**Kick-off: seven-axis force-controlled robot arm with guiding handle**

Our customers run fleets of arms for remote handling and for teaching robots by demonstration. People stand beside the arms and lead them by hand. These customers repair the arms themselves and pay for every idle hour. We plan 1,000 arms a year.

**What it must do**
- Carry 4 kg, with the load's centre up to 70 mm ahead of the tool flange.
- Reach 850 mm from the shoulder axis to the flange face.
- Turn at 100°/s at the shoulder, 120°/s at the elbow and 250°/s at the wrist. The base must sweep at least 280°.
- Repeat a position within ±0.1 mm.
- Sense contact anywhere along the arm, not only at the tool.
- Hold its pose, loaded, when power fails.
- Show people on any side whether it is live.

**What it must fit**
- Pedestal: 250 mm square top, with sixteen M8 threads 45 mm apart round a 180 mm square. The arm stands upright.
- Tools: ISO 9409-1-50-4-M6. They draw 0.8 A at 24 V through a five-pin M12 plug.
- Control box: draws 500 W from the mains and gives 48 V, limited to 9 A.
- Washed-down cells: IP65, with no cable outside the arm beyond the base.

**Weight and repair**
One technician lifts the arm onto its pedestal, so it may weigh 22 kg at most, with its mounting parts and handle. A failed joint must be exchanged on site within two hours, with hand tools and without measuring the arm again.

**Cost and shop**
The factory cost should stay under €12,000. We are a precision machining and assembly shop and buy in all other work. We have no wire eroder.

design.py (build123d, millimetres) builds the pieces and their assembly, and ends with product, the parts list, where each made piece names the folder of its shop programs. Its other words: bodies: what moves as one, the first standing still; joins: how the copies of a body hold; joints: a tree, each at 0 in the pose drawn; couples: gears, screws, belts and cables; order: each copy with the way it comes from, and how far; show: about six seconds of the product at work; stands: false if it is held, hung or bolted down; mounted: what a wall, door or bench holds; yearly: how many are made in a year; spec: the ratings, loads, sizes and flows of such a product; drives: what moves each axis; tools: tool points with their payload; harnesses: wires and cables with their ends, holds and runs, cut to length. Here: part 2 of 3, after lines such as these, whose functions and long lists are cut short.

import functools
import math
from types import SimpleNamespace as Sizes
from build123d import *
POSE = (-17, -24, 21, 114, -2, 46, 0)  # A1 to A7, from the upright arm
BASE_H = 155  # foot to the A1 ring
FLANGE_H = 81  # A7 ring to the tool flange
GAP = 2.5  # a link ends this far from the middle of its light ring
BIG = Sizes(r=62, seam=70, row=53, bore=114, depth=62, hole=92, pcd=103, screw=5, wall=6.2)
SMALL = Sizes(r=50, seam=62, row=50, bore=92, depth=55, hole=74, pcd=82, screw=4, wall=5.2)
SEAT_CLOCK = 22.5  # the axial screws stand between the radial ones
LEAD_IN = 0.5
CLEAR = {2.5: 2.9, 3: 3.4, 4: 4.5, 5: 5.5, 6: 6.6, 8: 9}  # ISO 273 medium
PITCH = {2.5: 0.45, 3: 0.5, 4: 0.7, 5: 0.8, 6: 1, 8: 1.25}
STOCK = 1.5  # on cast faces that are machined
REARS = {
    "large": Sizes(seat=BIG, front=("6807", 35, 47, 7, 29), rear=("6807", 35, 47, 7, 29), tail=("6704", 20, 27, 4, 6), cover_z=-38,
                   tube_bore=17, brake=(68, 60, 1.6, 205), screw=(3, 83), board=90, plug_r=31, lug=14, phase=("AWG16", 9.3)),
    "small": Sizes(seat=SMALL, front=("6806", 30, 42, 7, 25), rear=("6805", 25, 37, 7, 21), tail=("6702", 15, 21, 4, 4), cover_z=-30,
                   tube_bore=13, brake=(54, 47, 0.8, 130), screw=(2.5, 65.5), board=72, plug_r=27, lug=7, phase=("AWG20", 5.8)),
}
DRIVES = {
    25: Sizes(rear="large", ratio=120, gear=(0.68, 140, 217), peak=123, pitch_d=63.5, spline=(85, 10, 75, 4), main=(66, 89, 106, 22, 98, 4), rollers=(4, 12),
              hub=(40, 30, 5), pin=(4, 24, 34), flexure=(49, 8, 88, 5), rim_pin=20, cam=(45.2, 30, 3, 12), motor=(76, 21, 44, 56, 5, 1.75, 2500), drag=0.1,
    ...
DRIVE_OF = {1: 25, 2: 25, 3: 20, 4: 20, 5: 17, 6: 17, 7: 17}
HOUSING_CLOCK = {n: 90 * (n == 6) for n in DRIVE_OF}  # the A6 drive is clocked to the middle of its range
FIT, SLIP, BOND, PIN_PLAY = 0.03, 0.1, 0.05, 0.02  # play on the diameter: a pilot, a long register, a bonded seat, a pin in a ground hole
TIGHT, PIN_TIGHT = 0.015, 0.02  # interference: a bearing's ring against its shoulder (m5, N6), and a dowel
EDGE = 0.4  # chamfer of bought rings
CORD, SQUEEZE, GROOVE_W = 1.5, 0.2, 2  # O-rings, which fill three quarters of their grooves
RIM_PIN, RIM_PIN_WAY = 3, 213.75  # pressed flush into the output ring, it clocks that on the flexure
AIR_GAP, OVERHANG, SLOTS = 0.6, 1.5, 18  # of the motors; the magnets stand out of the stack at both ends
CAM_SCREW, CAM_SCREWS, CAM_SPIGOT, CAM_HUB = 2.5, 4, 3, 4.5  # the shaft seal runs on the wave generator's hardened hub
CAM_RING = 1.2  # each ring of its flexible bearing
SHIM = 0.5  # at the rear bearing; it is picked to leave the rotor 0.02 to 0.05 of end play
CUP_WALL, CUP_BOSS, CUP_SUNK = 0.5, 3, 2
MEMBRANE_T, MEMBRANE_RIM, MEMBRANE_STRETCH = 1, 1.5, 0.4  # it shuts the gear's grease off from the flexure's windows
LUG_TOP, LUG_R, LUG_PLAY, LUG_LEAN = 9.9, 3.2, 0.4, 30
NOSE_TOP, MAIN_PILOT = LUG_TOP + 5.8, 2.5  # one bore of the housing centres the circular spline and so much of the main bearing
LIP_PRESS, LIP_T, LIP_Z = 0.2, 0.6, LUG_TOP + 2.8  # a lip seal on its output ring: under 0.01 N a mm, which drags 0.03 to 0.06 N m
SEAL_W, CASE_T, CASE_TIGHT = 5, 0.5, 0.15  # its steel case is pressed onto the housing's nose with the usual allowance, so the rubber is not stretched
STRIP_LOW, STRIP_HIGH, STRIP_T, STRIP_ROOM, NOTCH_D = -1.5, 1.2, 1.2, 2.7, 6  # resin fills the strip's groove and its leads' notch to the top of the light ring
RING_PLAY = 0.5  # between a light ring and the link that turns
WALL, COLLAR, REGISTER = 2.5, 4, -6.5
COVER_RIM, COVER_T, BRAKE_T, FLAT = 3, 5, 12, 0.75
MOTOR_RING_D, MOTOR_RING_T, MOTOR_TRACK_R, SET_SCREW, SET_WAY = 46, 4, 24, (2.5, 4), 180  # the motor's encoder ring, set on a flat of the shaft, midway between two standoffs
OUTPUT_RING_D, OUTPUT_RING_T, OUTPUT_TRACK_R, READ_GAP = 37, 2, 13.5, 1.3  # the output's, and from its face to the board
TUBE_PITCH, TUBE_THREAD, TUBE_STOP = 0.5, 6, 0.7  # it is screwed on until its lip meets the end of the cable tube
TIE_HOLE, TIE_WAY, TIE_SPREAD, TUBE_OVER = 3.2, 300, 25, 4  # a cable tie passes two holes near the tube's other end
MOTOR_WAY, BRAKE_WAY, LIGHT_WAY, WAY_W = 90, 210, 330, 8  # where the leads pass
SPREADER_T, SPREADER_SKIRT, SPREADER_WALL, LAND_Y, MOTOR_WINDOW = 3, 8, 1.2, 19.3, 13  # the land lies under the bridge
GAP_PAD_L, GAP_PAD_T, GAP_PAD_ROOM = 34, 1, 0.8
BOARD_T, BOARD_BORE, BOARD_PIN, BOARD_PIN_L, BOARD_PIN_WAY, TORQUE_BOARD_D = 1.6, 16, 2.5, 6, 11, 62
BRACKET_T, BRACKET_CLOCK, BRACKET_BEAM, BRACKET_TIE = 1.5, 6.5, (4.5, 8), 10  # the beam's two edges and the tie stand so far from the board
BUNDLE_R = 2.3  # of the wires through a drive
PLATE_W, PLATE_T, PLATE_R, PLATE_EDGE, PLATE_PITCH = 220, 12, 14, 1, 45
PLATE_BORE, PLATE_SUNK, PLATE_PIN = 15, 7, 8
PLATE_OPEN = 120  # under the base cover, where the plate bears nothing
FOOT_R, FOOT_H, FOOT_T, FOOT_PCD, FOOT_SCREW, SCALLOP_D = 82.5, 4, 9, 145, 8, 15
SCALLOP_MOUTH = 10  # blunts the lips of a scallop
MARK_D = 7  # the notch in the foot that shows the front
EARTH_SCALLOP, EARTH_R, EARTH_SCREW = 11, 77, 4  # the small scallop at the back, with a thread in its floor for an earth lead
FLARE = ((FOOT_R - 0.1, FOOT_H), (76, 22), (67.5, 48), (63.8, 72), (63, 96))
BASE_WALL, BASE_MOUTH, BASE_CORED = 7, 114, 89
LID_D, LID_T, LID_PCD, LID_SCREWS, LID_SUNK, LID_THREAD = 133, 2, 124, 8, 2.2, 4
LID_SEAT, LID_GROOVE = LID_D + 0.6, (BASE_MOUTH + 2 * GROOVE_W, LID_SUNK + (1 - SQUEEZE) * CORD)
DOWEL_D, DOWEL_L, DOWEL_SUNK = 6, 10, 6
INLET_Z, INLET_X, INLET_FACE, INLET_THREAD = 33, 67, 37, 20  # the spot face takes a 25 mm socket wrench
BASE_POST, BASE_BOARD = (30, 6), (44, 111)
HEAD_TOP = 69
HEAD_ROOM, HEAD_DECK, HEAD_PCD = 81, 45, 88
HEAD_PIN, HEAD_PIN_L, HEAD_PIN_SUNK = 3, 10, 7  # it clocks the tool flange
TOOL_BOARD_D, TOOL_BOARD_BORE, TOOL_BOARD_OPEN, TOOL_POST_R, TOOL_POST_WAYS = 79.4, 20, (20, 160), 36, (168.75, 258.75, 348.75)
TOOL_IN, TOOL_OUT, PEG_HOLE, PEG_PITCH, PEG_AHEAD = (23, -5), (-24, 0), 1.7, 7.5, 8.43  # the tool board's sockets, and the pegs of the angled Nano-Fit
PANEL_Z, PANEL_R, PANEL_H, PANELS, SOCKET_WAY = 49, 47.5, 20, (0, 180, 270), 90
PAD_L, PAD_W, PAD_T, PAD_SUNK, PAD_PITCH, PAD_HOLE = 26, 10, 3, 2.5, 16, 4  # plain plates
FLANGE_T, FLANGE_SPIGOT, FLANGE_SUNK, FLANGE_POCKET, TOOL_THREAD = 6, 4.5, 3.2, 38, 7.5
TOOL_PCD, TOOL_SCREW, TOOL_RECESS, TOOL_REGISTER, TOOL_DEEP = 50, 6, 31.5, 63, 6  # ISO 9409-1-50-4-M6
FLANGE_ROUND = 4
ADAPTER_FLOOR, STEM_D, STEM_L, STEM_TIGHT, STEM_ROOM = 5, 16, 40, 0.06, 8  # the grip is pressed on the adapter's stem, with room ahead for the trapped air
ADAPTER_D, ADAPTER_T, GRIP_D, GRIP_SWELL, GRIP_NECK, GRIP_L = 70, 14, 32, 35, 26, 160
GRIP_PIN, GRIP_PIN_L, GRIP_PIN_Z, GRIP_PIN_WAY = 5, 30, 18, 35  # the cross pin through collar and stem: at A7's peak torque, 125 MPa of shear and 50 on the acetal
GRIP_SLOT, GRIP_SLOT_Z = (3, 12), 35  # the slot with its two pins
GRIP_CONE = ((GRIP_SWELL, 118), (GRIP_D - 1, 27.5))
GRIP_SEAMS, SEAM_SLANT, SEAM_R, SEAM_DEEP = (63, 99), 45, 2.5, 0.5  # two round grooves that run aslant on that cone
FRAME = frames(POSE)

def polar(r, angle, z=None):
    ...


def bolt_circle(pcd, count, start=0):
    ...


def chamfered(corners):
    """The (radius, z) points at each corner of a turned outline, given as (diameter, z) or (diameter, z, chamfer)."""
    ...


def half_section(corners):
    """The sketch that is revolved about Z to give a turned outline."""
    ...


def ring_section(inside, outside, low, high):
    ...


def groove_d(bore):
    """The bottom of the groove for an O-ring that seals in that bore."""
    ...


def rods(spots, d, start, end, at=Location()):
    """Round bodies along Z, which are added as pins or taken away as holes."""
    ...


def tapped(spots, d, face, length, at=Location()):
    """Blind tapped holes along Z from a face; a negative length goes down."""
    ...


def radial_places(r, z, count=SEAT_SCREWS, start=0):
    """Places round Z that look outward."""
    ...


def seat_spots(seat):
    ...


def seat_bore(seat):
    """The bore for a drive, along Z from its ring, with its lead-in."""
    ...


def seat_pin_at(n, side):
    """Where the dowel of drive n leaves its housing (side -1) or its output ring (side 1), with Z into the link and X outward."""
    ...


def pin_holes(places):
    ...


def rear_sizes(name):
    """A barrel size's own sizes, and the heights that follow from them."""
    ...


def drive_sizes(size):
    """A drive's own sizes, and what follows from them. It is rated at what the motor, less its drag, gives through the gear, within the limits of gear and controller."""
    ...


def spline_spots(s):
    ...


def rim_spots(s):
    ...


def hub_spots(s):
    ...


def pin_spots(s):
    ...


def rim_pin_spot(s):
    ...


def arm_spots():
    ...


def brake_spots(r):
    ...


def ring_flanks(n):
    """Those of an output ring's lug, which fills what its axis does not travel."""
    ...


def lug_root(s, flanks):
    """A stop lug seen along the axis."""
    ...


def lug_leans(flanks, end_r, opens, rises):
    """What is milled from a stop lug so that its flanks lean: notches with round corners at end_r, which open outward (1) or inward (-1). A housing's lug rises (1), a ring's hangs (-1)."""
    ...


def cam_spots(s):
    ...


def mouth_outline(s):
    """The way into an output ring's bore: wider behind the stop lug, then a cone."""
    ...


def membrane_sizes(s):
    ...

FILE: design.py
def make_grease_membrane(size):
    """It is stretched over the flexspline's boss, and the flexure's rim squeezes its edge. It takes a few ten-thousandths of the torque."""
    bore, outside = membrane_sizes(drive_sizes(size))
    with BuildPart() as part:
        with BuildSketch():
            Circle(outside / 2)
            Circle(bore / 2, mode=Mode.SUBTRACT)
        extrude(amount=MEMBRANE_T)
    return part.part


def light_ring_outline(seat):
    top = GAP - RING_PLAY
    return [(2 * seat.r, -GAP), (2 * seat.r - 0.2, top), (seat.bore + 0.25, top), (seat.bore + BOND, -GAP)]


def make_light_ring(name):
    with BuildPart() as part:
        revolve(half_section(light_ring_outline(REARS[name].seat)), Axis.Z)
    return part.part


# Heat spreader, drive board and cable bracket lie upside down behind the drive, so their angles run the other way. The board's underside is at z = 0.
def board_spots(r):
    return bolt_circle(r.screw[1], 3)


def board_pin_spots(r):
    return bolt_circle(r.screw[1], 3, BOARD_PIN_WAY)[:2]


def spreader_outline(r):
    """Its skirt is a close fit in the housing, which centres it and takes its heat."""
    fit, room, low, end = r.seat.hole - BOND, r.seat.hole - 2 * SPREADER_WALL, -SPREADER_T - SPREADER_SKIRT, r.board_z + r.seat.depth
    return [(r.board, 0), (r.board, end), (fit, end), (fit, low, LEAD_IN), (room, low), (room, -SPREADER_T), (2 * LAND_Y - 1, -SPREADER_T), (2 * LAND_Y - 1, 0)]


def spreader_openings(r):
    """Room for the encoder chips, the sockets' pins and the leads. The land under the bridge stays."""
    reach = r.seat.hole / 2 - SPREADER_WALL - 0.5
    with BuildSketch(mode=Mode.PRIVATE) as openings:
        Circle(r.screw[1] / 2 - 3.2)
        with Locations((0, -LAND_Y)):
            Rectangle(r.board, r.board, align=(Align.CENTER, Align.MAX), mode=Mode.SUBTRACT)
        fillet(openings.vertices().group_by(Axis.Y)[0], LUG_R)
        for angle in (BRAKE_WAY, LIGHT_WAY):
            with PolarLocations(reach - WAY_W / 2 - 5, 1, -angle):
                SlotCenterToCenter(10, WAY_W)
        with Locations((0, -reach)):
            RectangleRounded(MOTOR_WINDOW, reach - r.plug_r + 2.2, LUG_R, align=(Align.CENTER, Align.MIN))
    return openings.sketch


def spreader_relief(r):
    """What is milled from the face, so that the board lies on three bosses: two with a screw and a pin, and one with a screw."""
    with BuildSketch(mode=Mode.PRIVATE) as relief:
        Circle(r.board / 2 + 8)
        with PolarLocations(r.screw[1] / 2 - 4.5, 2, BOARD_PIN_WAY / 2, 240):
            Rectangle(20, r.screw[1] / 2 * math.radians(BOARD_PIN_WAY) + 6.4, align=(Align.MIN, Align.CENTER), mode=Mode.SUBTRACT)
        with PolarLocations(r.screw[1] / 2 + 10, 1, 240):
            SlotCenterToCenter(20, 6.4, mode=Mode.SUBTRACT)
    return relief.sketch


def make_heat_spreader(name):
    r = rear_sizes(name)
    with BuildPart() as part:
        revolve(half_section(spreader_outline(r)), Axis.Z)
        extrude(spreader_relief(r), GAP_PAD_ROOM, dir=(0, 0, -1), mode=Mode.SUBTRACT)
        extrude(spreader_openings(r), SPREADER_T, dir=(0, 0, -1), mode=Mode.SUBTRACT)
        for spots, d in ((board_spots(r), CLEAR[r.screw[0]]), (board_pin_spots(r), BOARD_PIN - PIN_TIGHT)):
            with Locations(spots):
                Hole(d / 2, SPREADER_T)
    return part.part


def make_drive_board(name):
    r = rear_sizes(name)
    with BuildPart() as part:
        with BuildSketch():
            Circle(r.board / 2)
            Circle(BOARD_BORE / 2, mode=Mode.SUBTRACT)
            with PolarLocations(r.board / 2 - 1, 3, -MOTOR_WAY):
                Circle(WAY_W / 2, mode=Mode.SUBTRACT)
            for spots, d in ((board_spots(r), r.screw[0] + 0.2), (board_pin_spots(r), BOARD_PIN + BOND)):
                with Locations(spots):
                    Circle(d / 2, mode=Mode.SUBTRACT)
        extrude(amount=BOARD_T)
    return part.part


def bracket_sizes(r):
    """The cable bracket's foot as (x, y), its holes as (x, y, d), and its upright arm as (x, z), each from the bend round to the bend."""
    inner, outer, start, (low, high) = r.screw[1] / 2 - 5.5, r.board / 2 - 0.5, BRACKET_T - BUNDLE_R, BRACKET_BEAM
    holes = [(*polar(r.screw[1] / 2, BRACKET_CLOCK + angle), d) for angle, d in ((0, CLEAR[r.screw[0]]), (BOARD_PIN_WAY, BOARD_PIN + 0.2))]
    end, head = round(holes[1][1] + 3), BRACKET_TIE + 2
    foot = [(outer, start), (outer, 5), (outer - 2.2, end), (inner, end), (inner, start)]
    arm = [(inner, 2 * BRACKET_T), (inner, low), (-3, low), (-3, high), (-1.8, high), (-1.8, head), (-3, head), (-3, head + 1.6), (3, head + 1.6), (3, head),
           (1.8, head), (1.8, high), (outer, high), (outer, 2 * BRACKET_T)]
    return Sizes(foot=foot, holes=holes, arm=arm, start=start, inner=inner, outer=outer)


def make_cable_bracket(name):
    """It reaches over the drive board to the axis, where the harness is tied to its waist."""
    b = bracket_sizes(rear_sizes(name))
    with BuildPart() as part:
        with BuildSketch():
            Polygon(*b.foot, align=None)
            for x, y, d in b.holes:
                with Locations((x, y)):
                    Circle(d / 2, mode=Mode.SUBTRACT)
        extrude(amount=BRACKET_T)
        with BuildSketch(Plane.YZ.offset(b.inner)), Locations((b.start, 2 * BRACKET_T)):
            Circle(2 * BRACKET_T)
            Circle(BRACKET_T, mode=Mode.SUBTRACT)
            Rectangle(2 * BRACKET_T, 2 * BRACKET_T, align=Align.MAX, mode=Mode.INTERSECT)
        extrude(amount=b.outer - b.inner)
        with BuildSketch(Plane.XZ.offset(BUNDLE_R)):
            Polygon(*b.arm[::-1], align=None)
        extrude(amount=BRACKET_T)
    return part.part


def make_torque_board(name):
    """The hub's pins locate it, and it keeps clear of the cable tube and the harness."""
    s = drive_sizes(next(size for size, drive in DRIVES.items() if drive.rear == name))
    with BuildPart() as part:
        with BuildSketch():
            Circle(TORQUE_BOARD_D / 2)
            for spots, d in (([(0, 0)], s.tail[1] + 1), (arm_spots(), 2.7), (pin_spots(s), s.pin[0] + BOND)):
                with Locations(spots):
                    Circle(d / 2, mode=Mode.SUBTRACT)
        extrude(amount=BOARD_T)
    return part.part


TOOL_POST_SPOTS = [polar(TOOL_POST_R, angle) for angle in TOOL_POST_WAYS]


def make_tool_board():
    """It is open toward the tool socket and the torque board's plug."""
    with BuildPart() as part:
        with BuildSketch():
            Circle(TOOL_BOARD_D / 2)
            Circle(TOOL_BOARD_BORE / 2, mode=Mode.SUBTRACT)
            Polygon((0, 0), *(polar(TOOL_BOARD_D, angle) for angle in (TOOL_BOARD_OPEN[0], SOCKET_WAY, TOOL_BOARD_OPEN[1])), align=None, mode=Mode.SUBTRACT)
            with Locations(TOOL_POST_SPOTS):
                Circle(1.35, mode=Mode.SUBTRACT)
            with Locations((TOOL_IN[0], TOOL_IN[1] + PEG_AHEAD)), GridLocations(PEG_PITCH, 0, 2, 1):
                Circle(PEG_HOLE / 2, mode=Mode.SUBTRACT)
        extrude(amount=BOARD_T)
    return part.part


# ---------------------------------------------------------------- base, plate, tool head and handle
FOOT_SPOTS, DOWEL_SPOTS, LID_SPOTS, POST_SPOTS = bolt_circle(FOOT_PCD, 4, 45), bolt_circle(FOOT_PCD, 2), bolt_circle(LID_PCD, LID_SCREWS, 22.5), bolt_circle(BIG.pcd, 2, 90)
EARTH_SPOT, FOOT_EARTH_SPOT = (BIG.pcd / 2, 0), (0, EARTH_R)
PLATE_SPOTS = [(x * PLATE_PITCH, y * PLATE_PITCH) for x in range(-2, 3) for y in range(-2, 3) if max(abs(x), abs(y)) == 2]
PLATE_PINS = [(x * PLATE_PITCH, y * PLATE_PITCH) for x in (-1.5, 1.5) for y in (-1.5, 1.5)]
BASE_SEAT = Pos(0, 0, BASE_H) * Rot(X=180)
BASE_DECK = BASE_H - BIG.seam
INLET_AT = Pos(INLET_X, 0, INLET_Z) * Rot(Y=90)


def base_skin(stock=0):
    """The flared column with its scallops, and so much stock on its ends."""
    with BuildPart(mode=Mode.PRIVATE) as skin:
        with BuildSketch(Plane.XZ):
            with BuildLine():
                top = BASE_H - GAP + stock
                Polyline(FLARE[-1], (BIG.r - stock / 56.5, top), (0, top), (0, -stock), (FOOT_R + stock / 40, -stock), FLARE[0])
                Spline(FLARE, tangents=((-0.2, 1), (-1, 56.5)))
            make_face()
        revolve(axis=Axis.Z)
        with BuildSketch(Plane.XY.offset(FOOT_T)):
            with PolarLocations(FOOT_PCD / 2 + 10, 4, 45):
                Rectangle(20, SCALLOP_MOUTH)
        extrude(amount=20, taper=-1, mode=Mode.SUBTRACT)
        with Locations((0, 0, FOOT_T)), Locations(FOOT_SPOTS):
            Cone(SCALLOP_D / 2, SCALLOP_D / 2 + 0.6, 66, align=(Align.CENTER, Align.CENTER, Align.MIN), mode=Mode.SUBTRACT)
        with BuildSketch(Plane.XY.offset(FOOT_H + 1)), Locations((EARTH_R + 10, 0)):
            SlotCenterToCenter(20, EARTH_SCALLOP)
        extrude(amount=45, taper=-1, mode=Mode.SUBTRACT)
        with Locations((-FOOT_R - 1.5, 0, FOOT_H)):
            Cone(MARK_D / 2, MARK_D / 2 + 0.4, 14, align=(Align.CENTER, Align.CENTER, Align.MIN), mode=Mode.SUBTRACT)
    return skin.part.solid().rotate(Axis.Z, 90)


def base_room():
    """The cored room, with the deck, the backs of the scallops and the socket's pad left standing"""
    column, mouth, hole = 2 * (BIG.r - BIG.wall), BASE_MOUTH - 2 * STOCK, BASE_CORED
    low, high, relief = BASE_DECK - STOCK, BASE_H - BIG.depth + STOCK, BIG.bore + 3
    outline = [(0, -10), (mouth, -10), (mouth, FOOT_T + 1), (2 * (FOOT_R - 2 - BASE_WALL), FOOT_T + 1, 2), *((2 * (r - BASE_WALL - 0.2), z) for r, z in FLARE[1:4]),
               (2 * (FLARE[4][0] - BASE_WALL - 0.2), low, 1), (hole, low), (hole, high), (column, high), (column, high + 12), (relief, high + 17),
               (relief - 1, BASE_H - 13), (column, BASE_H - 8), (column, BASE_H + 10), (0, BASE_H + 10)]
    with BuildPart(mode=Mode.PRIVATE) as room:
        revolve(half_section(outline), Axis.Z)
        with BuildSketch():
            with PolarLocations(FOOT_PCD / 2 + 10, 4, 45):
                SlotCenterToCenter(20, SCALLOP_D + 10)
            with Locations((0, EARTH_R + 10)):
                SlotCenterToCenter(20, EARTH_SCALLOP + 10, rotation=90)
        extrude(amount=70, mode=Mode.SUBTRACT)
        add(rods([(0, 0)], INLET_FACE + 6, -6, 20, INLET_AT), mode=Mode.SUBTRACT)
    return room.part.solid()


def base_pin():
    return BASE_AT.inverse() * seat_pin_at(1, -1)


def make_base():
    with BuildPart() as part:
        add(base_skin())
        add([base_room(), BASE_SEAT * seat_bore(BIG)], mode=Mode.SUBTRACT)
        revolve(half_section([(0, 0), (LID_SEAT, 0), (LID_SEAT, LID_SUNK), (LID_GROOVE[0], LID_SUNK), LID_GROOVE, (BASE_MOUTH, LID_GROOVE[1]),
                              (BASE_MOUTH, BASE_DECK), (BIG.hole, BASE_DECK), (BIG.hole, BASE_DECK + 12), (0, BASE_DECK + 12)]), Axis.Z, mode=Mode.SUBTRACT)
        for spots, d in ((seat_spots(BIG), CLEAR[BIG.screw]), (POST_SPOTS, 3), ([EARTH_SPOT], 4)):
            add(rods(spots, d, BASE_DECK, BASE_H - BIG.depth), mode=Mode.SUBTRACT)
        add(rods(FOOT_SPOTS, CLEAR[FOOT_SCREW], 0, FOOT_T) + tapped(LID_SPOTS, 3, LID_SUNK, LID_THREAD) + rods(DOWEL_SPOTS, DOWEL_D + BOND, 0, DOWEL_L / 2), mode=Mode.SUBTRACT)
        add(rods([FOOT_EARTH_SPOT], EARTH_SCREW, 0, FOOT_H + 1), mode=Mode.SUBTRACT)
        add(rods([(0, 0)], INLET_FACE, 0, 20, INLET_AT) + rods([(0, 0)], INLET_THREAD, -9, 1, INLET_AT), mode=Mode.SUBTRACT)
        add(pin_holes([base_pin()]), mode=Mode.SUBTRACT)
    return part.part


def make_mounting_plate():
    with BuildPart() as part:
        with BuildSketch():
            RectangleRounded(PLATE_W, PLATE_W, PLATE_R)
        extrude(amount=PLATE_T)
        chamfer(part.edges().group_by(Axis.Z)[-1], PLATE_EDGE)
        with Locations((0, 0, PLATE_T)), Locations(PLATE_SPOTS):
            CounterBoreHole(CLEAR[8] / 2, PLATE_BORE / 2, PLATE_SUNK)
        for spots, d in ((PLATE_PINS, PLATE_PIN), (FOOT_SPOTS, FOOT_SCREW), ([(0, 0)], PLATE_OPEN)):
            with Locations(spots):
                Hole(d / 2)
        with Locations((0, 0, PLATE_T)), Locations(DOWEL_SPOTS):
            Hole((DOWEL_D - PIN_TIGHT) / 2, DOWEL_SUNK)
    return part.part


def make_base_cover():
    with BuildPart() as part:
        with BuildSketch():
            Circle(LID_D / 2)
        extrude(amount=LID_T)
        with Locations((0, 0, LID_T)), Locations(LID_SPOTS):
            CounterSinkHole(CLEAR[3] / 2, 3.36, counter_sink_angle=90)
    return part.part


def make_base_board():
    with BuildPart() as part:
        with BuildSketch():
            Circle(BASE_BOARD[1] / 2)
            Rectangle(BASE_BOARD[0], BASE_BOARD[1] + 2, mode=Mode.INTERSECT)
            with Locations(POST_SPOTS):
                Circle(1.6, mode=Mode.SUBTRACT)
        extrude(amount=BOARD_T)
    return part.part


def head_outline():
    s = drive_sizes(DRIVE_OF[7])
    skirt, relief, top, land = s.main[2] + FIT, SMALL.bore + 2, s.flexure[0], LIP_Z + 2.8
    return [(2 * SMALL.r, HEAD_TOP, 0.3), (2 * SMALL.r, GAP, 0.3), (relief, GAP), (relief, GAP + LUG_PLAY), *mouth_outline(s),
            (skirt, land), (relief, land), (relief, top - 9), (skirt, top - 9), (skirt, top), (s.flexure[2], top), (s.flexure[2], HEAD_DECK), (HEAD_ROOM, HEAD_DECK), (HEAD_ROOM, HEAD_TOP, 0.8)]


def panel_at(angle):
    """A flat on the tool head, looking outward, with X round the head."""
    return Rot(Z=angle) * Plane((PANEL_R, 0, PANEL_Z), (0, 1, 0), (1, 0, 0)).location


HEAD_SPOTS = bolt_circle(HEAD_PCD, 8, SEAT_CLOCK)
HEAD_PIN_SPOT = (HEAD_PCD / 2, 0)
TOOL_SPOTS = bolt_circle(TOOL_PCD, 4, 45)


def head_track():
    """What is milled from inside the head's skirt, so that the stop lug stays"""
    with BuildSketch(mode=Mode.PRIVATE) as track:
        Circle(SMALL.bore / 2 + 1)
        Polygon(*lug_root(drive_sizes(DRIVE_OF[7]), ring_flanks(7)), align=None, mode=Mode.SUBTRACT)
        fillet(track.vertices().sort_by(Axis.X)[-2:], LUG_R)
    return track.sketch


def pad_pocket():
    return SlotOverall(PAD_L + 0.4, PAD_W + 0.4)


def make_tool_head():
    """It is also the output ring of the A7 drive."""
    s = drive_sizes(DRIVE_OF[7])
    with BuildPart() as part:
        revolve(half_section(head_outline()), Axis.Z)
        extrude(head_track(), LUG_TOP + LUG_PLAY, mode=Mode.SUBTRACT)
        add(lug_leans(ring_flanks(7), s.lug_d / 2, opens=-1, rises=-1), mode=Mode.SUBTRACT)
        with BuildSketch(*[panel_at(angle) for angle in (*PANELS, SOCKET_WAY)]):
            Rectangle(40, PANEL_H)
        extrude(amount=5, mode=Mode.SUBTRACT)
        with BuildSketch(*[panel_at(angle) for angle in PANELS]):
            pad_pocket()
        extrude(amount=-PAD_SUNK, mode=Mode.SUBTRACT)
        add([rods([(0, 0)], 3, 0, -8, panel_at(angle))[0] for angle in PANELS], mode=Mode.SUBTRACT)
        add(rods([(0, 0)], 12, 0, -9, panel_at(SOCKET_WAY)) + rods([(0, 0)], 11, 0, -16, panel_at(SOCKET_WAY)), mode=Mode.SUBTRACT)  # M12 x 1
        add(rods(rim_spots(s), CLEAR[3], s.flexure[0], HEAD_DECK) + tapped(HEAD_SPOTS, 3, HEAD_TOP, -5.5), mode=Mode.SUBTRACT)
        add(rods(TOOL_POST_SPOTS, 2.5, s.flexure[0], HEAD_DECK) + rods([rim_pin_spot(s)], RIM_PIN - PIN_TIGHT, s.flexure[0], HEAD_DECK), mode=Mode.SUBTRACT)
        add(rods([HEAD_PIN_SPOT], HEAD_PIN - PIN_TIGHT, HEAD_TOP - HEAD_PIN_SUNK, HEAD_TOP), mode=Mode.SUBTRACT)
    return part.part


def flange_outline():
    top, low, spigot = HEAD_TOP + FLANGE_T, HEAD_TOP - FLANGE_SPIGOT, HEAD_ROOM - 2 * FIT
    register, groove = TOOL_REGISTER - FIT, groove_d(HEAD_ROOM)
    return [(register, FLANGE_H, LEAD_IN), (register, top), (2 * SMALL.r - 1, top), (2 * SMALL.r - 1, HEAD_TOP), (spigot, HEAD_TOP),
            (spigot, low + 3), (groove, low + 3), (groove, low + 1), (spigot, low + 1), (spigot, low, 0.3), (HEAD_ROOM - 7, low, 0.3), (HEAD_ROOM - 7, HEAD_TOP - 1),
            (FLANGE_POCKET, HEAD_TOP - 1), (FLANGE_POCKET, top - 2), (0, top - 2), (0, FLANGE_H - TOOL_DEEP), (TOOL_RECESS, FLANGE_H - TOOL_DEEP), (TOOL_RECESS, FLANGE_H, LEAD_IN)]


def make_tool_flange():
    with BuildPart() as part:
        revolve(half_section(flange_outline()), Axis.Z)
        fillet(part.edges().filter_by(GeomType.CIRCLE).group_by(SortBy.RADIUS)[-1].sort_by(Axis.Z)[-1], FLANGE_ROUND)
        with Locations((0, 0, HEAD_TOP + FLANGE_T)), Locations(HEAD_SPOTS):
            CounterBoreHole(CLEAR[3] / 2, 3, FLANGE_SUNK, FLANGE_T)
        add(tapped(TOOL_SPOTS, TOOL_SCREW, FLANGE_H, -TOOL_THREAD) + rods([(TOOL_PCD / 2, 0)], DOWEL_D, FLANGE_H - TOOL_DEEP, FLANGE_H), mode=Mode.SUBTRACT)
        add(rods([HEAD_PIN_SPOT], HEAD_PIN + BOND, HEAD_TOP, HEAD_TOP + HEAD_PIN_L - HEAD_PIN_SUNK + 0.5), mode=Mode.SUBTRACT)
    return part.part


def make_accessory_pad():
    with BuildPart() as part:
        with BuildSketch():
            SlotOverall(PAD_L, PAD_W)
            with GridLocations(PAD_PITCH, 0, 2, 1):
                Circle(PAD_HOLE / 2, mode=Mode.SUBTRACT)
        extrude(amount=PAD_T)
        with Locations((0, 0, PAD_T)):
            CounterSinkHole(CLEAR[3] / 2, 3.36, counter_sink_angle=90)
    return part.part


ADAPTER = [(STEM_D + STEM_TIGHT, ADAPTER_T + STEM_L, 1), (STEM_D + STEM_TIGHT, ADAPTER_T), (ADAPTER_D, ADAPTER_T, 3), (ADAPTER_D, 0), (TOOL_RECESS - 2 * FIT, 0),
           (TOOL_RECESS - 2 * FIT, -4, LEAD_IN), (0, -4), (0, ADAPTER_T + STEM_L)]
GRIP = [(9, GRIP_L), (18, GRIP_L - 2.5), (23, GRIP_L - 7), (GRIP_SWELL + 1, GRIP_L - 10, 1.5), (GRIP_SWELL + 1, GRIP_L - 15), (GRIP_SWELL, GRIP_L - 22), *GRIP_CONE,
        (GRIP_D - 2, 26), (GRIP_D, 25.8), (GRIP_D, 12), (GRIP_NECK, 7), (GRIP_NECK, 0, LEAD_IN), (STEM_D, 0, 1), (STEM_D, STEM_L + STEM_ROOM), (0, STEM_L + STEM_ROOM), (0, GRIP_L)]
GRIP_SLOT_AT = Plane((GRIP_D / 2 - 0.5, 0, GRIP_SLOT_Z), (0, 0, 1), (1, 0, 0)).location
GRIP_PIN_SPOTS = [(side * GRIP_SLOT[1] / 2, 0) for side in (-1, 1)]
GRIP_HOLE_AT, STEM_HOLE_AT = (radial_places(d / 2, z + GRIP_PIN_Z, 1, GRIP_PIN_WAY)[0] for d, z in ((GRIP_D, 0), (STEM_D, ADAPTER_T)))


def make_handle_adapter():
    with BuildPart() as part:
        revolve(half_section(ADAPTER), Axis.Z)
        with Locations((0, 0, ADAPTER_T)), Locations(TOOL_SPOTS):
            CounterBoreHole(CLEAR[TOOL_SCREW] / 2, 5.5, ADAPTER_T - ADAPTER_FLOOR)
        add(rods([(0, 0)], GRIP_PIN - PIN_TIGHT, 1, -STEM_D - 1, STEM_HOLE_AT), mode=Mode.SUBTRACT)
    return part.part


def grip_seam(z, angle):
    """The middle of the round groove that crosses the grip's axis at z, at an angle from the slot."""
    (wide, top), (narrow, foot) = GRIP_CONE
    taper, slant = (wide - narrow) / 2 / (top - foot), math.tan(math.radians(SEAM_SLANT)) * math.cos(math.radians(angle))
    r = (narrow / 2 + taper * (z - foot) + SEAM_R - SEAM_DEEP) / (1 + taper * slant)
    return polar(r, angle, z - r * slant)


def make_handle_grip():
    with BuildPart() as part:
        revolve(half_section(GRIP), Axis.Z)
        for z in GRIP_SEAMS:
            with BuildLine() as seam:
                Spline([grip_seam(z, angle) for angle in range(90, 450, 10)], periodic=True)
            with BuildSketch(Plane(seam.line @ 0, x_dir=(0, 1, 0), z_dir=seam.line % 0)):
                Circle(SEAM_R)
            sweep(path=seam.line, mode=Mode.SUBTRACT)
        add(rods([(0, 0)], GRIP_PIN - PIN_TIGHT, 1, -GRIP_D - 1, GRIP_HOLE_AT), mode=Mode.SUBTRACT)
        with BuildSketch(GRIP_SLOT_AT):
            SlotCenterToCenter(GRIP_SLOT[1], GRIP_SLOT[0])
        extrude(amount=1.5, both=True, mode=Mode.SUBTRACT)
        add(rods(GRIP_PIN_SPOTS, BOARD_PIN - BOND, 0, -BOARD_PIN_L - 0.3, GRIP_SLOT_AT), mode=Mode.SUBTRACT)
    return part.part


# ---------------------------------------------------------------- bought parts
# Balls, rollers and gear teeth are drawn as plain rings, and the wave generators round
HEADS = {2.5: (4.5, 2), 3: (5.5, 2.5), 4: (7, 3), 5: (8.5, 4), 6: (10, 5), 8: (13, 6)}  # ISO 4762: head and key

def make_screw(standard, d, length):
    sunk = standard == "ISO10642"
    head = [(0, 0), (2.24 * d, 0), (d, -0.62 * d)] if sunk else [(0, d), (HEADS[d][0], d, 0.1 * d), (HEADS[d][0], 0), (d, 0)]
    with BuildPart() as part:
        revolve(half_section([*head, (d, -length, 0.1 * d), (0, -length)]), Axis.Z)
        with BuildSketch(Plane.XY.offset(head[0][1])):
            RegularPolygon(((d + 1) / 2 if sunk else HEADS[d][1]) / 2, 6, major_radius=False)
        extrude(amount=-0.5 * d, mode=Mode.SUBTRACT)
    return part.part


def make_turned(corners, *holes):
    """A bought round part from its outline, less holes."""
    with BuildPart() as part:
        revolve(half_section(corners), Axis.Z)
        for group in holes:
            add(group, mode=Mode.SUBTRACT)
    return part.part


def ring_outline(inside, outside, low, high, edge=EDGE):
    return [(inside, low, edge), (outside, low, edge), (outside, high, edge), (inside, high, edge)]


def make_bearing_ring(bearing, outer):
    _, bore, outside, width, _ = bearing
    middle, ball = (bore + outside) / 2, (outside - bore) / 8
    with BuildPart() as part:
        with BuildSketch(Plane.XZ):
            corners = ring_outline(middle + 0.6, outside, 0, width, 0.3) if outer else ring_outline(bore, middle - 0.6, 0, width, 0.3)
            Polygon(*[point for corner in chamfered(corners) for point in corner], align=None)
            with Locations((middle / 2, width / 2)):
                Circle(ball + 0.04 * outer, mode=Mode.SUBTRACT if outer else Mode.ADD)
        revolve(axis=Axis.Z)
    return part.part


def make_main_bearing_ring(size, outer):
    """The screws' heads stand on the inner ring, above the rollers. Its groove stays 1.8 or more outside their holes, and the outer ring's groove lies below its threads."""
    s = drive_sizes(size)
    bore, middle, outside, width, _, screw = s.main
    top, foot, corners = s.main_top, s.main_top - width + MAIN_PILOT + 0.5, s.rollers[0] * math.sqrt(2)
    z, half = (foot + s.inner_top) / 2, corners / 2 - 0.15
    if outer:
        way, neck, recess, floor = middle + 0.3, s.flexure[2] - 1, membrane_sizes(s)[1] + 0.4, top - (1 - SQUEEZE) * MEMBRANE_T
        return make_turned([(recess, top), (outside, top, EDGE), (outside, foot, EDGE), (way, foot), (way, z - half - 0.05), (middle + corners + 0.1, z), (way, z + half + 0.05),
                            (way, s.inner_top + 0.5), (neck, s.inner_top + 0.5), (neck, floor), (recess, floor)], rods(rim_spots(s), screw, top - 6, top))
    way = middle - 0.3
    return make_turned([(bore, s.inner_top, EDGE), (way, s.inner_top), (way, z + half + 0.3), (middle + corners, z), (way, z - half - 0.3), (way, foot), (s.spline[0], foot),
                        (s.spline[0], top - width, EDGE), (bore, top - width)], rods(spline_spots(s), CLEAR[s.spline[3]], top - width, top))


def make_circular_spline(size):
    s = drive_sizes(size)
    return make_turned(ring_outline(s.pitch_d + 0.1, s.spline[0], s.face, s.face + s.spline[1]), rods(spline_spots(s), CLEAR[s.spline[3]], s.face, s.main_top))


def make_flexspline(size):
    s = drive_sizes(size)
    cup, low, teeth, top, floor = s.pitch_d - 0.6, s.face + 0.5, s.face + s.spline[1] + 1, s.main_top, s.main_top - CUP_SUNK
    return make_turned([(s.pitch_d, low), (s.pitch_d, teeth), (cup, teeth + 1), (cup, floor, 1.2), (s.hub[0], floor), (s.hub[0], top), (s.tail[1], top),
                        (s.tail[1], top - CUP_BOSS, EDGE), (s.hub[0], top - CUP_BOSS), (s.hub[0], floor - CUP_WALL), (cup - 2 * CUP_WALL, floor - CUP_WALL, 0.9), (cup - 2 * CUP_WALL, low)],
                       rods(hub_spots(s), CLEAR[s.hub[2]], top - CUP_BOSS, top), rods(pin_spots(s), s.pin[0] + PIN_PLAY, top - CUP_BOSS, top))


def make_wave_generator(size):
    """The cam with its flexible bearing. Where the cam is wide enough inside that bearing, the screws' heads lie in a pocket; in the smallest they stand on top."""
    s = drive_sizes(size)
    outside, hub, low, top, web = s.pitch_d - 0.7 - 2 * CUP_WALL, s.front[1], s.face - CAM_HUB, s.face + s.spline[1], s.face + s.cam[2]
    with BuildPart() as part:
        revolve(half_section([(s.shaft_bore + 2, low, EDGE), (hub, low, 0.8), (hub, s.face + 0.6), (outside, s.face + 0.6), (outside, top, EDGE), (s.shaft_bore + 2, top)]), Axis.Z)
        revolve(ring_section(s.cam[0] + 2 * CAM_RING, outside - 2 * CAM_RING, top - 2, top), Axis.Z, mode=Mode.SUBTRACT)
        if web < top:
            add(rods([(0, 0)], s.cam[1] + HEADS[CAM_SCREW][0] + 1, web, top), mode=Mode.SUBTRACT)
        add(rods(cam_spots(s), CLEAR[CAM_SCREW], low, web), mode=Mode.SUBTRACT)
    return part.part


def stator_slots(s):
    with BuildSketch(Plane.XY.offset(s.stack_low), mode=Mode.PRIVATE) as slots:
        Circle(s.motor[0] / 2 - 2.5)
        Circle(s.motor[3] / 2 + 1.3, mode=Mode.SUBTRACT)
        with PolarLocations(0, SLOTS // 2, 0, 180):
            Rectangle(s.motor[0], s.motor[0] / 18, mode=Mode.SUBTRACT)
    return slots.sketch


def make_stator(size):
    s = drive_sizes(size)
    with BuildPart() as part:
        revolve(half_section(ring_outline(s.motor[3], s.motor[0], s.stack_low, s.stack_top, 0.3)), Axis.Z)
        extrude(stator_slots(s), s.motor[1], mode=Mode.SUBTRACT)
    return part.part


def make_windings(size):
    s = drive_sizes(size)
    with BuildPart() as part:
        extrude(stator_slots(s), s.motor[1])
        for low in (s.stack_top, s.stack_low - s.motor[4]):
            revolve(half_section(ring_outline(s.motor[3] + 2, s.motor[0] - 4, low, low + s.motor[4], 1)), Axis.Z)
    return part.part


def make_rotor(size):
    s = drive_sizes(size)
    return make_turned(ring_outline(s.motor[2], s.motor[3] - 2 * AIR_GAP, s.stack_low - OVERHANG, s.stack_top + OVERHANG))


def make_shim(name):
    bore = REARS[name].rear[1]
    return make_washer(bore + 0.1, bore + 3, SHIM)


def make_washer(bore, outside, thickness):
    return make_turned([(bore, 0), (outside, 0), (outside, thickness), (bore, thickness)])


def make_brake(name):
    r = rear_sizes(name)
    bore, top, room = r.rear[1] + 2, r.cover_back, r.brake[1] - 5.5
    return make_turned([(bore, top), (r.brake[0], top), (r.brake[0], top - BRAKE_T, LEAD_IN), (bore, top - BRAKE_T), (bore, top - 3.6), (room, top - 3.6), (room, top - 1.5), (bore, top - 1.5)],
                       rods(brake_spots(r), CLEAR[r.screw[0]], top - BRAKE_T, top), rods(brake_spots(r), HEADS[r.screw[0]][0] + 0.4, top - BRAKE_T, top - 7.2))


def make_brake_disc(name):
    r = rear_sizes(name)
    with BuildPart() as part:
        with BuildSketch(Plane.XY.offset(r.cover_back - 3.55)):
            Circle(r.brake[1] / 2 - 3.25)
        extrude(amount=2)
        with BuildSketch(Plane.XY.offset(r.cover_back)):
            Circle(r.rear[1] / 2 + 0.04)
            Rectangle(r.rear[1] - 2 * FLAT + 0.08, r.brake[0], mode=Mode.INTERSECT)
        extrude(amount=-BRAKE_T, mode=Mode.SUBTRACT)
    return part.part


def make_motor_encoder_ring(name):
    """Its magnets lie outside the output's ring, and behind that ring's steel back, with the set screw between two of them. It is read just beyond its rim, where the field turns."""
    r = rear_sizes(name)
    bore = r.rear[1] - 1
    return make_turned([(bore, r.ring_z, EDGE), (MOTOR_RING_D, r.ring_z), (MOTOR_RING_D, r.shaft_end), (bore, r.shaft_end)],
                       rods([(0, 0)], SET_SCREW[0], 1, (bore - MOTOR_RING_D) / 2 - 1, radial_places(MOTOR_RING_D / 2, r.set_screw_z, 1, SET_WAY)[0]))


def make_output_encoder_ring(name):
    r = rear_sizes(name)
    hub, face, top = r.tail[1] + 3, r.tube_end - TUBE_STOP, r.tube_end + TUBE_THREAD - 0.5
    return make_turned([(r.tail[1], top), (hub, top, EDGE), (hub, face + OUTPUT_RING_T), (OUTPUT_RING_D, face + OUTPUT_RING_T), (OUTPUT_RING_D, face), (r.tube_bore, face, 0.3),
                        (r.tube_bore, r.tube_end), (r.tail[1], r.tube_end)], rods(bolt_circle(OUTPUT_RING_D, 2, 90), 3, face, top))  # notches for a pin spanner


def make_set_screw(d, length):
    with BuildPart() as part:
        revolve(half_section([(0, 0), (d, 0), (d, -length, 0.12 * d), (0, -length)]), Axis.Z)
        with BuildSketch():
            RegularPolygon(0.26 * d, 6, major_radius=False)
        extrude(amount=-0.6 * d, mode=Mode.SUBTRACT)
    return part.part


def gap_pad_width(r):
    return r.plug_r - 2.7 - LAND_Y


def make_gap_pad(name):
    with BuildPart() as part:
        Box(GAP_PAD_L, gap_pad_width(rear_sizes(name)), GAP_PAD_T, align=(Align.CENTER, Align.MAX, Align.MIN))
    return part.part


def make_shaft_seal(name):
    """Drawn as it sits: free, its lip is tighter and its rubber coat larger"""
    shaft = REARS[name].front[1]
    return make_turned([(shaft + 10, 0, EDGE), (shaft + 10, 4), (shaft + 8, 4), (shaft + 8, 1), (shaft + 3.5, 1), (shaft + 2, 3.5), (shaft, 3.5), (shaft, 3), (shaft + 2, 0)])


def make_lip_seal_case(size):
    s = drive_sizes(size)
    return make_turned(ring_outline(s.nose - CASE_TIGHT, s.nose + 2 * CASE_T, LUG_TOP, LUG_TOP + SEAL_W, 0.1))


def make_lip_seal(size):
    """The rubber, which is moulded onto its case, with its thin lip free."""
    s, top = drive_sizes(size), LUG_TOP + SEAL_W
    bore, lip = s.nose + 2 * CASE_T, s.main[2] + 2 * LIP_PRESS
    return make_turned([(bore, LUG_TOP), (s.nose + 4, LUG_TOP), (s.nose + 4, top - LIP_T), (s.nose + 5, top - LIP_T), (lip, LIP_Z),
                        (lip, LIP_Z + 1.2 * LIP_T), (s.nose + 5.4, top), (bore, top)])


def make_light_strip(name):
    inside = rear_sizes(name).strip_d + BOND
    return make_turned(ring_outline(inside, inside + 2 * STRIP_T, STRIP_LOW, STRIP_HIGH))


def make_light_potting(name):
    """The resin over a light strip and its solder joints. What runs on down round the leads is left out"""
    r = rear_sizes(name)
    *_, (wide, top), (narrow, low) = light_ring_outline(r.seat)
    floor, strip = narrow + (wide - narrow) * (STRIP_LOW - low) / (top - low), r.strip_d + BOND + 2 * STRIP_T
    with BuildPart() as part:
        revolve(half_section([(r.strip_d, top), (wide, top), (floor, STRIP_LOW), (strip, STRIP_LOW), (strip, STRIP_HIGH), (r.strip_d, STRIP_HIGH)]), Axis.Z)
        add(rods([polar(r.notch_r, LIGHT_WAY)], NOTCH_D, STRIP_HIGH, top))
    return part.part


def make_pin(d, length):
    return make_turned([(0, 0), (d, 0, 0.1 * d), (d, length, 0.1 * d), (0, length)])


def make_o_ring(bore, cord):
    with BuildPart() as part:
        Torus((bore + cord) / 2, cord / 2)
    return part.part


def make_hexagon_part(corners, across, low, high):
    """A round part with a hexagon for a spanner."""
    with BuildPart() as part:
        revolve(half_section(corners), Axis.Z)
        with BuildSketch(Plane.XY.offset(low)):
            Circle(across)
            RegularPolygon(across / 2, 6, major_radius=False, mode=Mode.SUBTRACT)
        extrude(amount=high - low, mode=Mode.SUBTRACT)
    return part.part


ACROSS = {2.5: 4.5, 3: 5.5}  # of a standoff's flats


def standoff_thread(length):
    return min(length - 1.5, 7)


def make_standoff(d, length, stud):
    corners, floor = 1.15 * ACROSS[d], length - standoff_thread(length)
    return make_hexagon_part([(0, -stud), (d, -stud), (d, 0), (corners, 0), (corners, length), (d, length), (d, floor), (0, floor)], ACROSS[d], 0, length)


def make_tool_socket():
    """Its hexagon stands out of the head's skin, where a spanner takes it."""
    return make_hexagon_part([(0, -8), (12, -8), (12, 0), (18, 0), (18, 6.5, LEAD_IN), (14, 6.5), (14, 13, LEAD_IN), (11, 13), (11, 5), (8.2, 5), (8.2, 12), (0, 12)], 16, 0, 6.5)


def make_base_socket():
    return make_hexagon_part([(0, -10), (INLET_THREAD, -10), (INLET_THREAD, 0), (28, 0), (28, 4, LEAD_IN), (21, 4), (21, 13), (23, 13), (23, 22), (19, 22), (19, 10), (0, 10)], 25, 0, 4)


def make_base_plug():
    """A fluted nut, and a fluted body with two spanner flats at its end."""
    with BuildPart() as part:
        revolve(half_section([(0, 10.5), (18.8, 10.5), (18.8, 22), (23, 22), (23, 14), (27, 14, 1), (27, 34, 1), (23, 34), (23, 38), (26, 38, 1), (26, 80, 2), (0, 80)]), Axis.Z)
        for low, high, r in ((14, 34, 14.3), (38, 80, 13.8)):
            add(rods(bolt_circle(2 * r, 12, 15), 3, low, high), mode=Mode.SUBTRACT)
        with BuildSketch(Plane.XY.offset(72)), PolarLocations(12, 2):
            Rectangle(3, 20, align=(Align.MIN, Align.CENTER))
        extrude(amount=8, mode=Mode.SUBTRACT)
    return part.part


# ---------------------------------------------------------------- the pieces, their places, joins and order
LINK_NAMES = {1: "Shoulder link", 2: "Inner upper arm", 3: "Outer upper arm", 4: "Inner forearm", 5: "Outer forearm", 6: "Wrist link"}
CAP_NAMES = {1: "Shoulder", 2: "Upper arm", 3: "Upper elbow", 4: "Lower elbow", 5: "Forearm", 6: "Wrist"}
BODY = ("base", "shoulder", "inner upper arm", "outer upper arm", "inner forearm", "outer forearm", "wrist", "tool head")
SILVER, WHITE = "#bebcb8 paint", "#f3f1f0 plastic"

# Each drive's output and its housing
OUTPUT = {n: FRAME[n] * Rot(X={2: -90, 4: 90, 6: -90}.get(n, 0)) for n in DRIVE_OF}
HOUSING = {n: OUTPUT[n] * Rot(Z=HOUSING_CLOCK[n] - POSE[n - 1]) for n in DRIVE_OF}
BASE_AT = Pos(0, 0, PLATE_T)

pieces, places, bodies, joins, harnesses, couples, drives = {}, {}, {name: [] for name in BODY}, [], [], [], []


def spot(place, *point):
    return [round(v, 4) for v in (place * Pos(*point)).position]


def way(place, direction=(0, 0, 1)):
    return [round(v, 7) for v in (place * Pos(*direction)).position - place.position]


def made(name, material, finish):
    pieces[name] = {"folder": name.lower().replace(" ", "_"), "material": material, "finish": finish}
    return name


def bought(name, sold_as, material, finish, grams, **more):
    pieces[name] = {"bought": sold_as, "material": material, "finish": finish, "grams": round(grams, 2 if grams < 1 else 1), **more}
    return name


def standard(name, sold_as, **more):
    pieces[name] = {"bought": sold_as, **pieces.get(name, {}), **more}
    return name


def thread(d, pitch, start, end, male=False, at=(0, 0)):
    return {"male": male, "d": d, "pitch": pitch, "from": [*at, start], "to": [*at, end]}


def put(name, body, place):
    """Places a copy of a piece on a body, and gives the copy's name."""
    places.setdefault(name, []).append(place)
    bodies.setdefault(body, []).append(f"{name}-{len(places[name])}")
    return bodies[body][-1]


def put_all(name, body, place, spots):
    return [put(name, body, place * Pos(x, y)) for x, y in spots]


# Every screw goes in with medium threadlocker, and the sunk ones that pass through the skin with sealant under their heads as well.
# Those of the drives are class 12.9: each bolt circle, the hub's with its two pins, holds two and a half times the peak torque or more.
# Class, threadlocker, sealant and the gears' grease are not listed
def screw(d, length, sunk=False, bright=False):
    plated = {"finish": "zinc steel"} if sunk or bright else {}
    return standard(f"{'Countersunk' if sunk else 'Cap'} screw M{d}x{length}", f"{'ISO10642' if sunk else 'ISO4762'} M{d}x{length}", **plated)


def dowel(d, length, **more):
    return standard(f"Pin {d}x{length}", f"ISO2338 {d}x{length}", **more)


def standoff(d, length, stud, name=None):
    return bought(name or f"Standoff M{d}x{length}", f"male-female hexagon standoff M{d} x {length} + {stud}, {ACROSS[d]} across flats, brass", "brass", "brass", 0.0074 * ACROSS[d] ** 2 * length,
                  threads=[thread(d, PITCH[d], 0, -stud, True), thread(d, PITCH[d], length, length - standoff_thread(length))])


def o_ring(outside, cord=CORD):
    size = f"{outside - 2 * cord:g}x{cord}"
    return standard(f"O ring {size}", f"ORING {size}")


def step(copies, place, side=1, travel=130):
    """Puts copies in along the Z of a place, from above or below."""
    return {"put": copies if isinstance(copies, list) else [copies], "from": way(place, (0, 0, side)), "travel": travel}


def screwed(name, body, place, spots, z, side=1):
    """A step that drives a set of screws, whose heads bear at z and look up or down."""
    return step([put(name, body, place * Pos(x, y, z) * Rot(X=90 - 90 * side)) for x, y in spots], place, side)


def joined(copy, other, how):
    joins.append([copy, other, how])
    return copy


def ball_bearing(bearing, place, inner, outer):
    """Both rings of a bearing; inner and outer are each a body and the copy that the ring is pressed to, if it is.
    The bore is warmed and the journal chilled for it, so that no force passes the balls."""
    number, bore, outside, width, grams = bearing
    sold_as = f"deep groove ball bearing {number}-2RZ C3 with non-contact seals, {bore} x {outside} x {width}"
    rings = [(put(bought(f"Bearing {number} {ring} ring", sold_as, "bearing steel", "bright steel", grams / 2), body, place), seat) for ring, (body, seat) in (("inner", inner), ("outer", outer))]
    return [joined(ring, seat, "press") if seat else ring for ring, seat in rings]


# Supply and signals. The control box takes 500 W from the mains and gives 48 V, safely parted from them and limited to 9 A. It takes back braking energy, and has
# the CAN FD master and two safe-torque-off channels, which its stop button opens. They run through the base plug and the base board, with its 10 A fuse, and on from
# drive board to drive board. The whole chain bears more than the fuse: two AWG20 wires and two 6 A contacts a pole. The earth core ends on a screw of its own in the base.
# The bus runs at 1 Mbit/s, and at 5 Mbit/s in the data phase: one 64-byte frame to all eight nodes and their eight replies take 0.6 ms of each 1 ms cycle.
# Each drive board makes 12 V (gate drivers, light strip, 0.3 A), 5 V (output encoder, 0.15 A) and 3.3 V (controller, motor encoder, torque board, 0.15 A), and has a crystal.
# Its bridge feeds the motor at J3, a 10 A plug (at most 9.3 A at A1 and A2, else 6), a switch the brake at J4 (48 V, 0.15 A, with its own fuse; once open,
# it is held at half the voltage and 1.8 W) and another the light strip at J5 (with a 0.25 A fuse). Both stop channels gate the bridge and the brake.
# The second also trips the break input of the controller's timer, and the controller watches both channels and their gate. While it is in reset, the bridge is off and the brake shut.
# The bridge's heat, 5.5 W at most, goes through vias, gap pad and heat spreader into the housing, as the stator's does, and on into the link. A thermistor watches it,
# and the controller works out the winding's temperature from that and the current.
# Two opposed chips read the output's ring to 19 bits, 0.012 mm at full reach, so that a shift of the board cancels. The controller adds the flexure's twist, which it
# knows from the torque. One chip reads the motor's ring, to 14 bits a pole pair.
# A drive's zero is stored in it on the bench, new or repaired, while a gauge holds the dowels of its housing and its output ring in line; they carry it into the links.
# The stop lugs only guard the wires and the castings. The safety controller lets an axis come to the end of its range at 30 degrees a second at most, and from
# that speed the brake alone stops the loaded arm within 2 degrees, short of the lug.
# The torque board's two Hall sensors lie on the axes of their magnets, where the field changes sign, and the torque is their difference.
# It turns both signals into 16 bits each, and sends them back by SPI. Its supply and return carry nothing else.
# The tool board ends the CAN bus. It gives the M12 socket 24 V at 1 A and an RS-485 port of its own, behind a gateway.
BUS_LINES = (*[("+48V", "AWG20 red", 4.5)] * 2, *[("GND", "AWG20 black", 4.5)] * 2,
             ("CANH", "AWG26 yellow twisted", 0.05), ("CANL", "AWG26 green twisted", 0.05), ("STO1", "AWG26 orange", 0.02), ("STO2", "AWG26 violet", 0.02))
INLET_LINES = [("VIN" if net == "+48V" else net, *rest) for net, *rest in BUS_LINES]
TORQUE_LINES = (("+3V3", "AWG26 brown", 0.02), ("GND", "AWG26 blue", 0.02),
                ("TQ_SCK", "AWG26 white", 0.002), ("TQ_MOSI", "AWG26 grey", 0.002), ("TQ_MISO", "AWG26 pink", 0.002), ("TQ_CS", "AWG26 black", 0.002))
TOOL_LINES = (("+24V", "AWG24 brown", 1), ("RS_A", "AWG26 white twisted", 0.05), ("GND", "AWG24 blue", 1), ("RS_B", "AWG26 black twisted", 0.05))
BUS_IN_WAY, BUS_OUT_WAY = 270, 165  # where the chain's two sockets stand on a drive board
TORQUE_PLUG = (19, 120)  # radius and angle of a torque board's socket
BASE_IN, BASE_OUT = (8, 24), (10, -22)  # the base board's sockets
# Free lengths of the runs. By drive size: from the drive board to the rear tie, between the ties, and from the front tie to the torque board.
# Between the ties the loose, fine-stranded wires take the joint's turn: 1300 degrees a metre at most, half of what they bear.
SHAFT_RUNS = {25: (42, 155, 46), 20: (37, 139, 41), 17: (37, 131, 37)}
LEAD_RUNS = {25: {"motor": 65, "brake": 47, "light": 89}, 20: {"motor": 61, "brake": 41, "light": 76}, 17: {"motor": 66, "brake": 41, "light": 76}}
# By link: from the front tie to the deck, and on to the next drive. The A3 and A5 drives are plugged in outside their tubes, and the slack then lies in the neck.
LINK_RUNS = {1: (104, 96), 2: (56, 215), 3: (104, 34), 4: (55, 210), 5: (104, 62), 6: (46, 102)}
NECK_WAYS = {2: (108, -30, 50), 6: (80, 22, 77)}  # where a link's wires leave the middle of its neck
CAP_WAYS = {1: ((30, 16, 79), (-5, 13, 86))}  # where they cross a drive board, under the cap


def wires(lines, start, end, first=1):
    return [[net, f"{start}.{k + first}", f"{end}.{k + 1}", f"{size} PTFE flex", amps] for k, (net, size, amps) in enumerate(lines)]


def drive_leads(n, s, last, housing, board, windings, brake, strip):
    """The leads of a drive's motor, brake and light. The light's are soldered to the strip, and potted with it as far as they pass through the housing's shoulder."""
    fixed, back, edge = HOUSING[n], way(HOUSING[n], (0, 0, -1)), s.board / 2 - 3
    winding_r = (s.motor[0] + s.motor[3]) / 4
    leads = (("motor", "J3", windings, MOTOR_WAY, (winding_r, s.stack_low - s.motor[4], 0), ((s.brake[0] / 2, s.cover_z - 2.5), (edge - 0.5, s.cover_back - 6)), 23,
              [(phase, f"{s.phase[0]} {colour}", s.phase[1]) for phase, colour in (("U", "red"), ("V", "white"), ("W", "black"))]),
             ("brake", "J4", brake, BRAKE_WAY, (s.brake[0] / 2, s.cover_back - 7, 1), (), 15, [("BRAKE_FEED", "AWG26 red", 0.15), ("BRAKE", "AWG26 blue", 0.15)]),
             ("light", "J5", strip, LIGHT_WAY, (s.strip_d / 2, STRIP_HIGH - 1, -1), ((s.light_r + 0.5, s.cover_z + 10), (s.light_r, s.cover_back)), 14,
              [("LIGHT_FEED", "AWG28 red", 0.1), ("LIGHT", "AWG28 white", 0.1)]))
    for kind, ref, unit, angle, (r, z, outward), passes, loop, lines in leads:
        points = [spot(fixed, *polar(radius, angle, height)) for radius, height in (*passes, (edge, s.board_z + 3), (edge + 0.5, s.board_z - loop), (s.plug_r, s.board_z - loop))]
        lead = {"on": unit, "by": "solder" if kind == "light" else "lead", "at": spot(fixed, *polar(r, angle, z)), "out": way(fixed, polar(outward, angle, 0)) if outward else back,
                "row": way(fixed, polar(1, angle + 90, 0)), "pitch": 1.7 if kind == "motor" else 1}
        holds = {"potting": {"by": "glue", "on": housing, "at": spot(fixed, *polar(s.way_r - 0.5, angle, REGISTER + 0.5)), "along": back}} if kind == "light" else {}
        harnesses.append({"name": f"A{n} {kind} leads", "after": unit, "ends": {kind: lead, "drive": {"board": board, "ref": ref, "after": last}}, "holds": holds,
                          "runs": [{"via": [kind, *((9, "potting") if holds else ()), LEAD_RUNS[s.size][kind], *points, "drive"], "dressed": True}], "wires": wires(lines, kind, "drive")})


def joint_harness(n, onward, end, holds):
    """One harness runs from a drive's board through its hollow shaft, and on to the next board. It is tied to metal at both ends of the shaft, and a branch goes to the torque board.
    The onward plug has room to spare in the large drives' tubes only; in the small ones its eight contacts are housed after threading."""
    s, unit, fixed, out = drive_sizes(DRIVE_OF[n]), UNIT[n], HOUSING[n], OUTPUT[n]
    (behind, through, ahead), rear_z = SHAFT_RUNS[s.size], s.board_z - BOARD_T - BRACKET_TIE
    harnesses.append({
        "name": f"A{n} harness", "after": unit.last,
        "ends": {"drive": {"board": unit.board, "ref": "J2"}, "sensor": {"board": unit.torque_board, "ref": "J1"}, "next": {**end, "fitted_in_place": s.name == "small"}},
        "holds": {"rear": {"tie": unit.bracket, "at": spot(fixed, 0, 0, rear_z), "along": way(fixed)},
                  "front": {"tie": unit.tube, "at": spot(out, *polar(s.tube_bore / 2 - BUNDLE_R - 0.2, TIE_WAY, s.tie_z)), "along": way(fixed)}, **holds},
        "runs": [["drive", behind, spot(fixed, *polar(s.plug_r / 2, BUS_OUT_WAY, rear_z - 10)), "rear", through, "front"],
                 ["front", ahead, spot(out, *polar(TORQUE_PLUG[0] / 2, TORQUE_PLUG[1], s.tie_z + TUBE_OVER + 5)), "sensor"], onward],
        "wires": wires(BUS_LINES, "drive", "next") + wires(TORQUE_LINES, "drive", "sensor", len(BUS_LINES) + 1)})
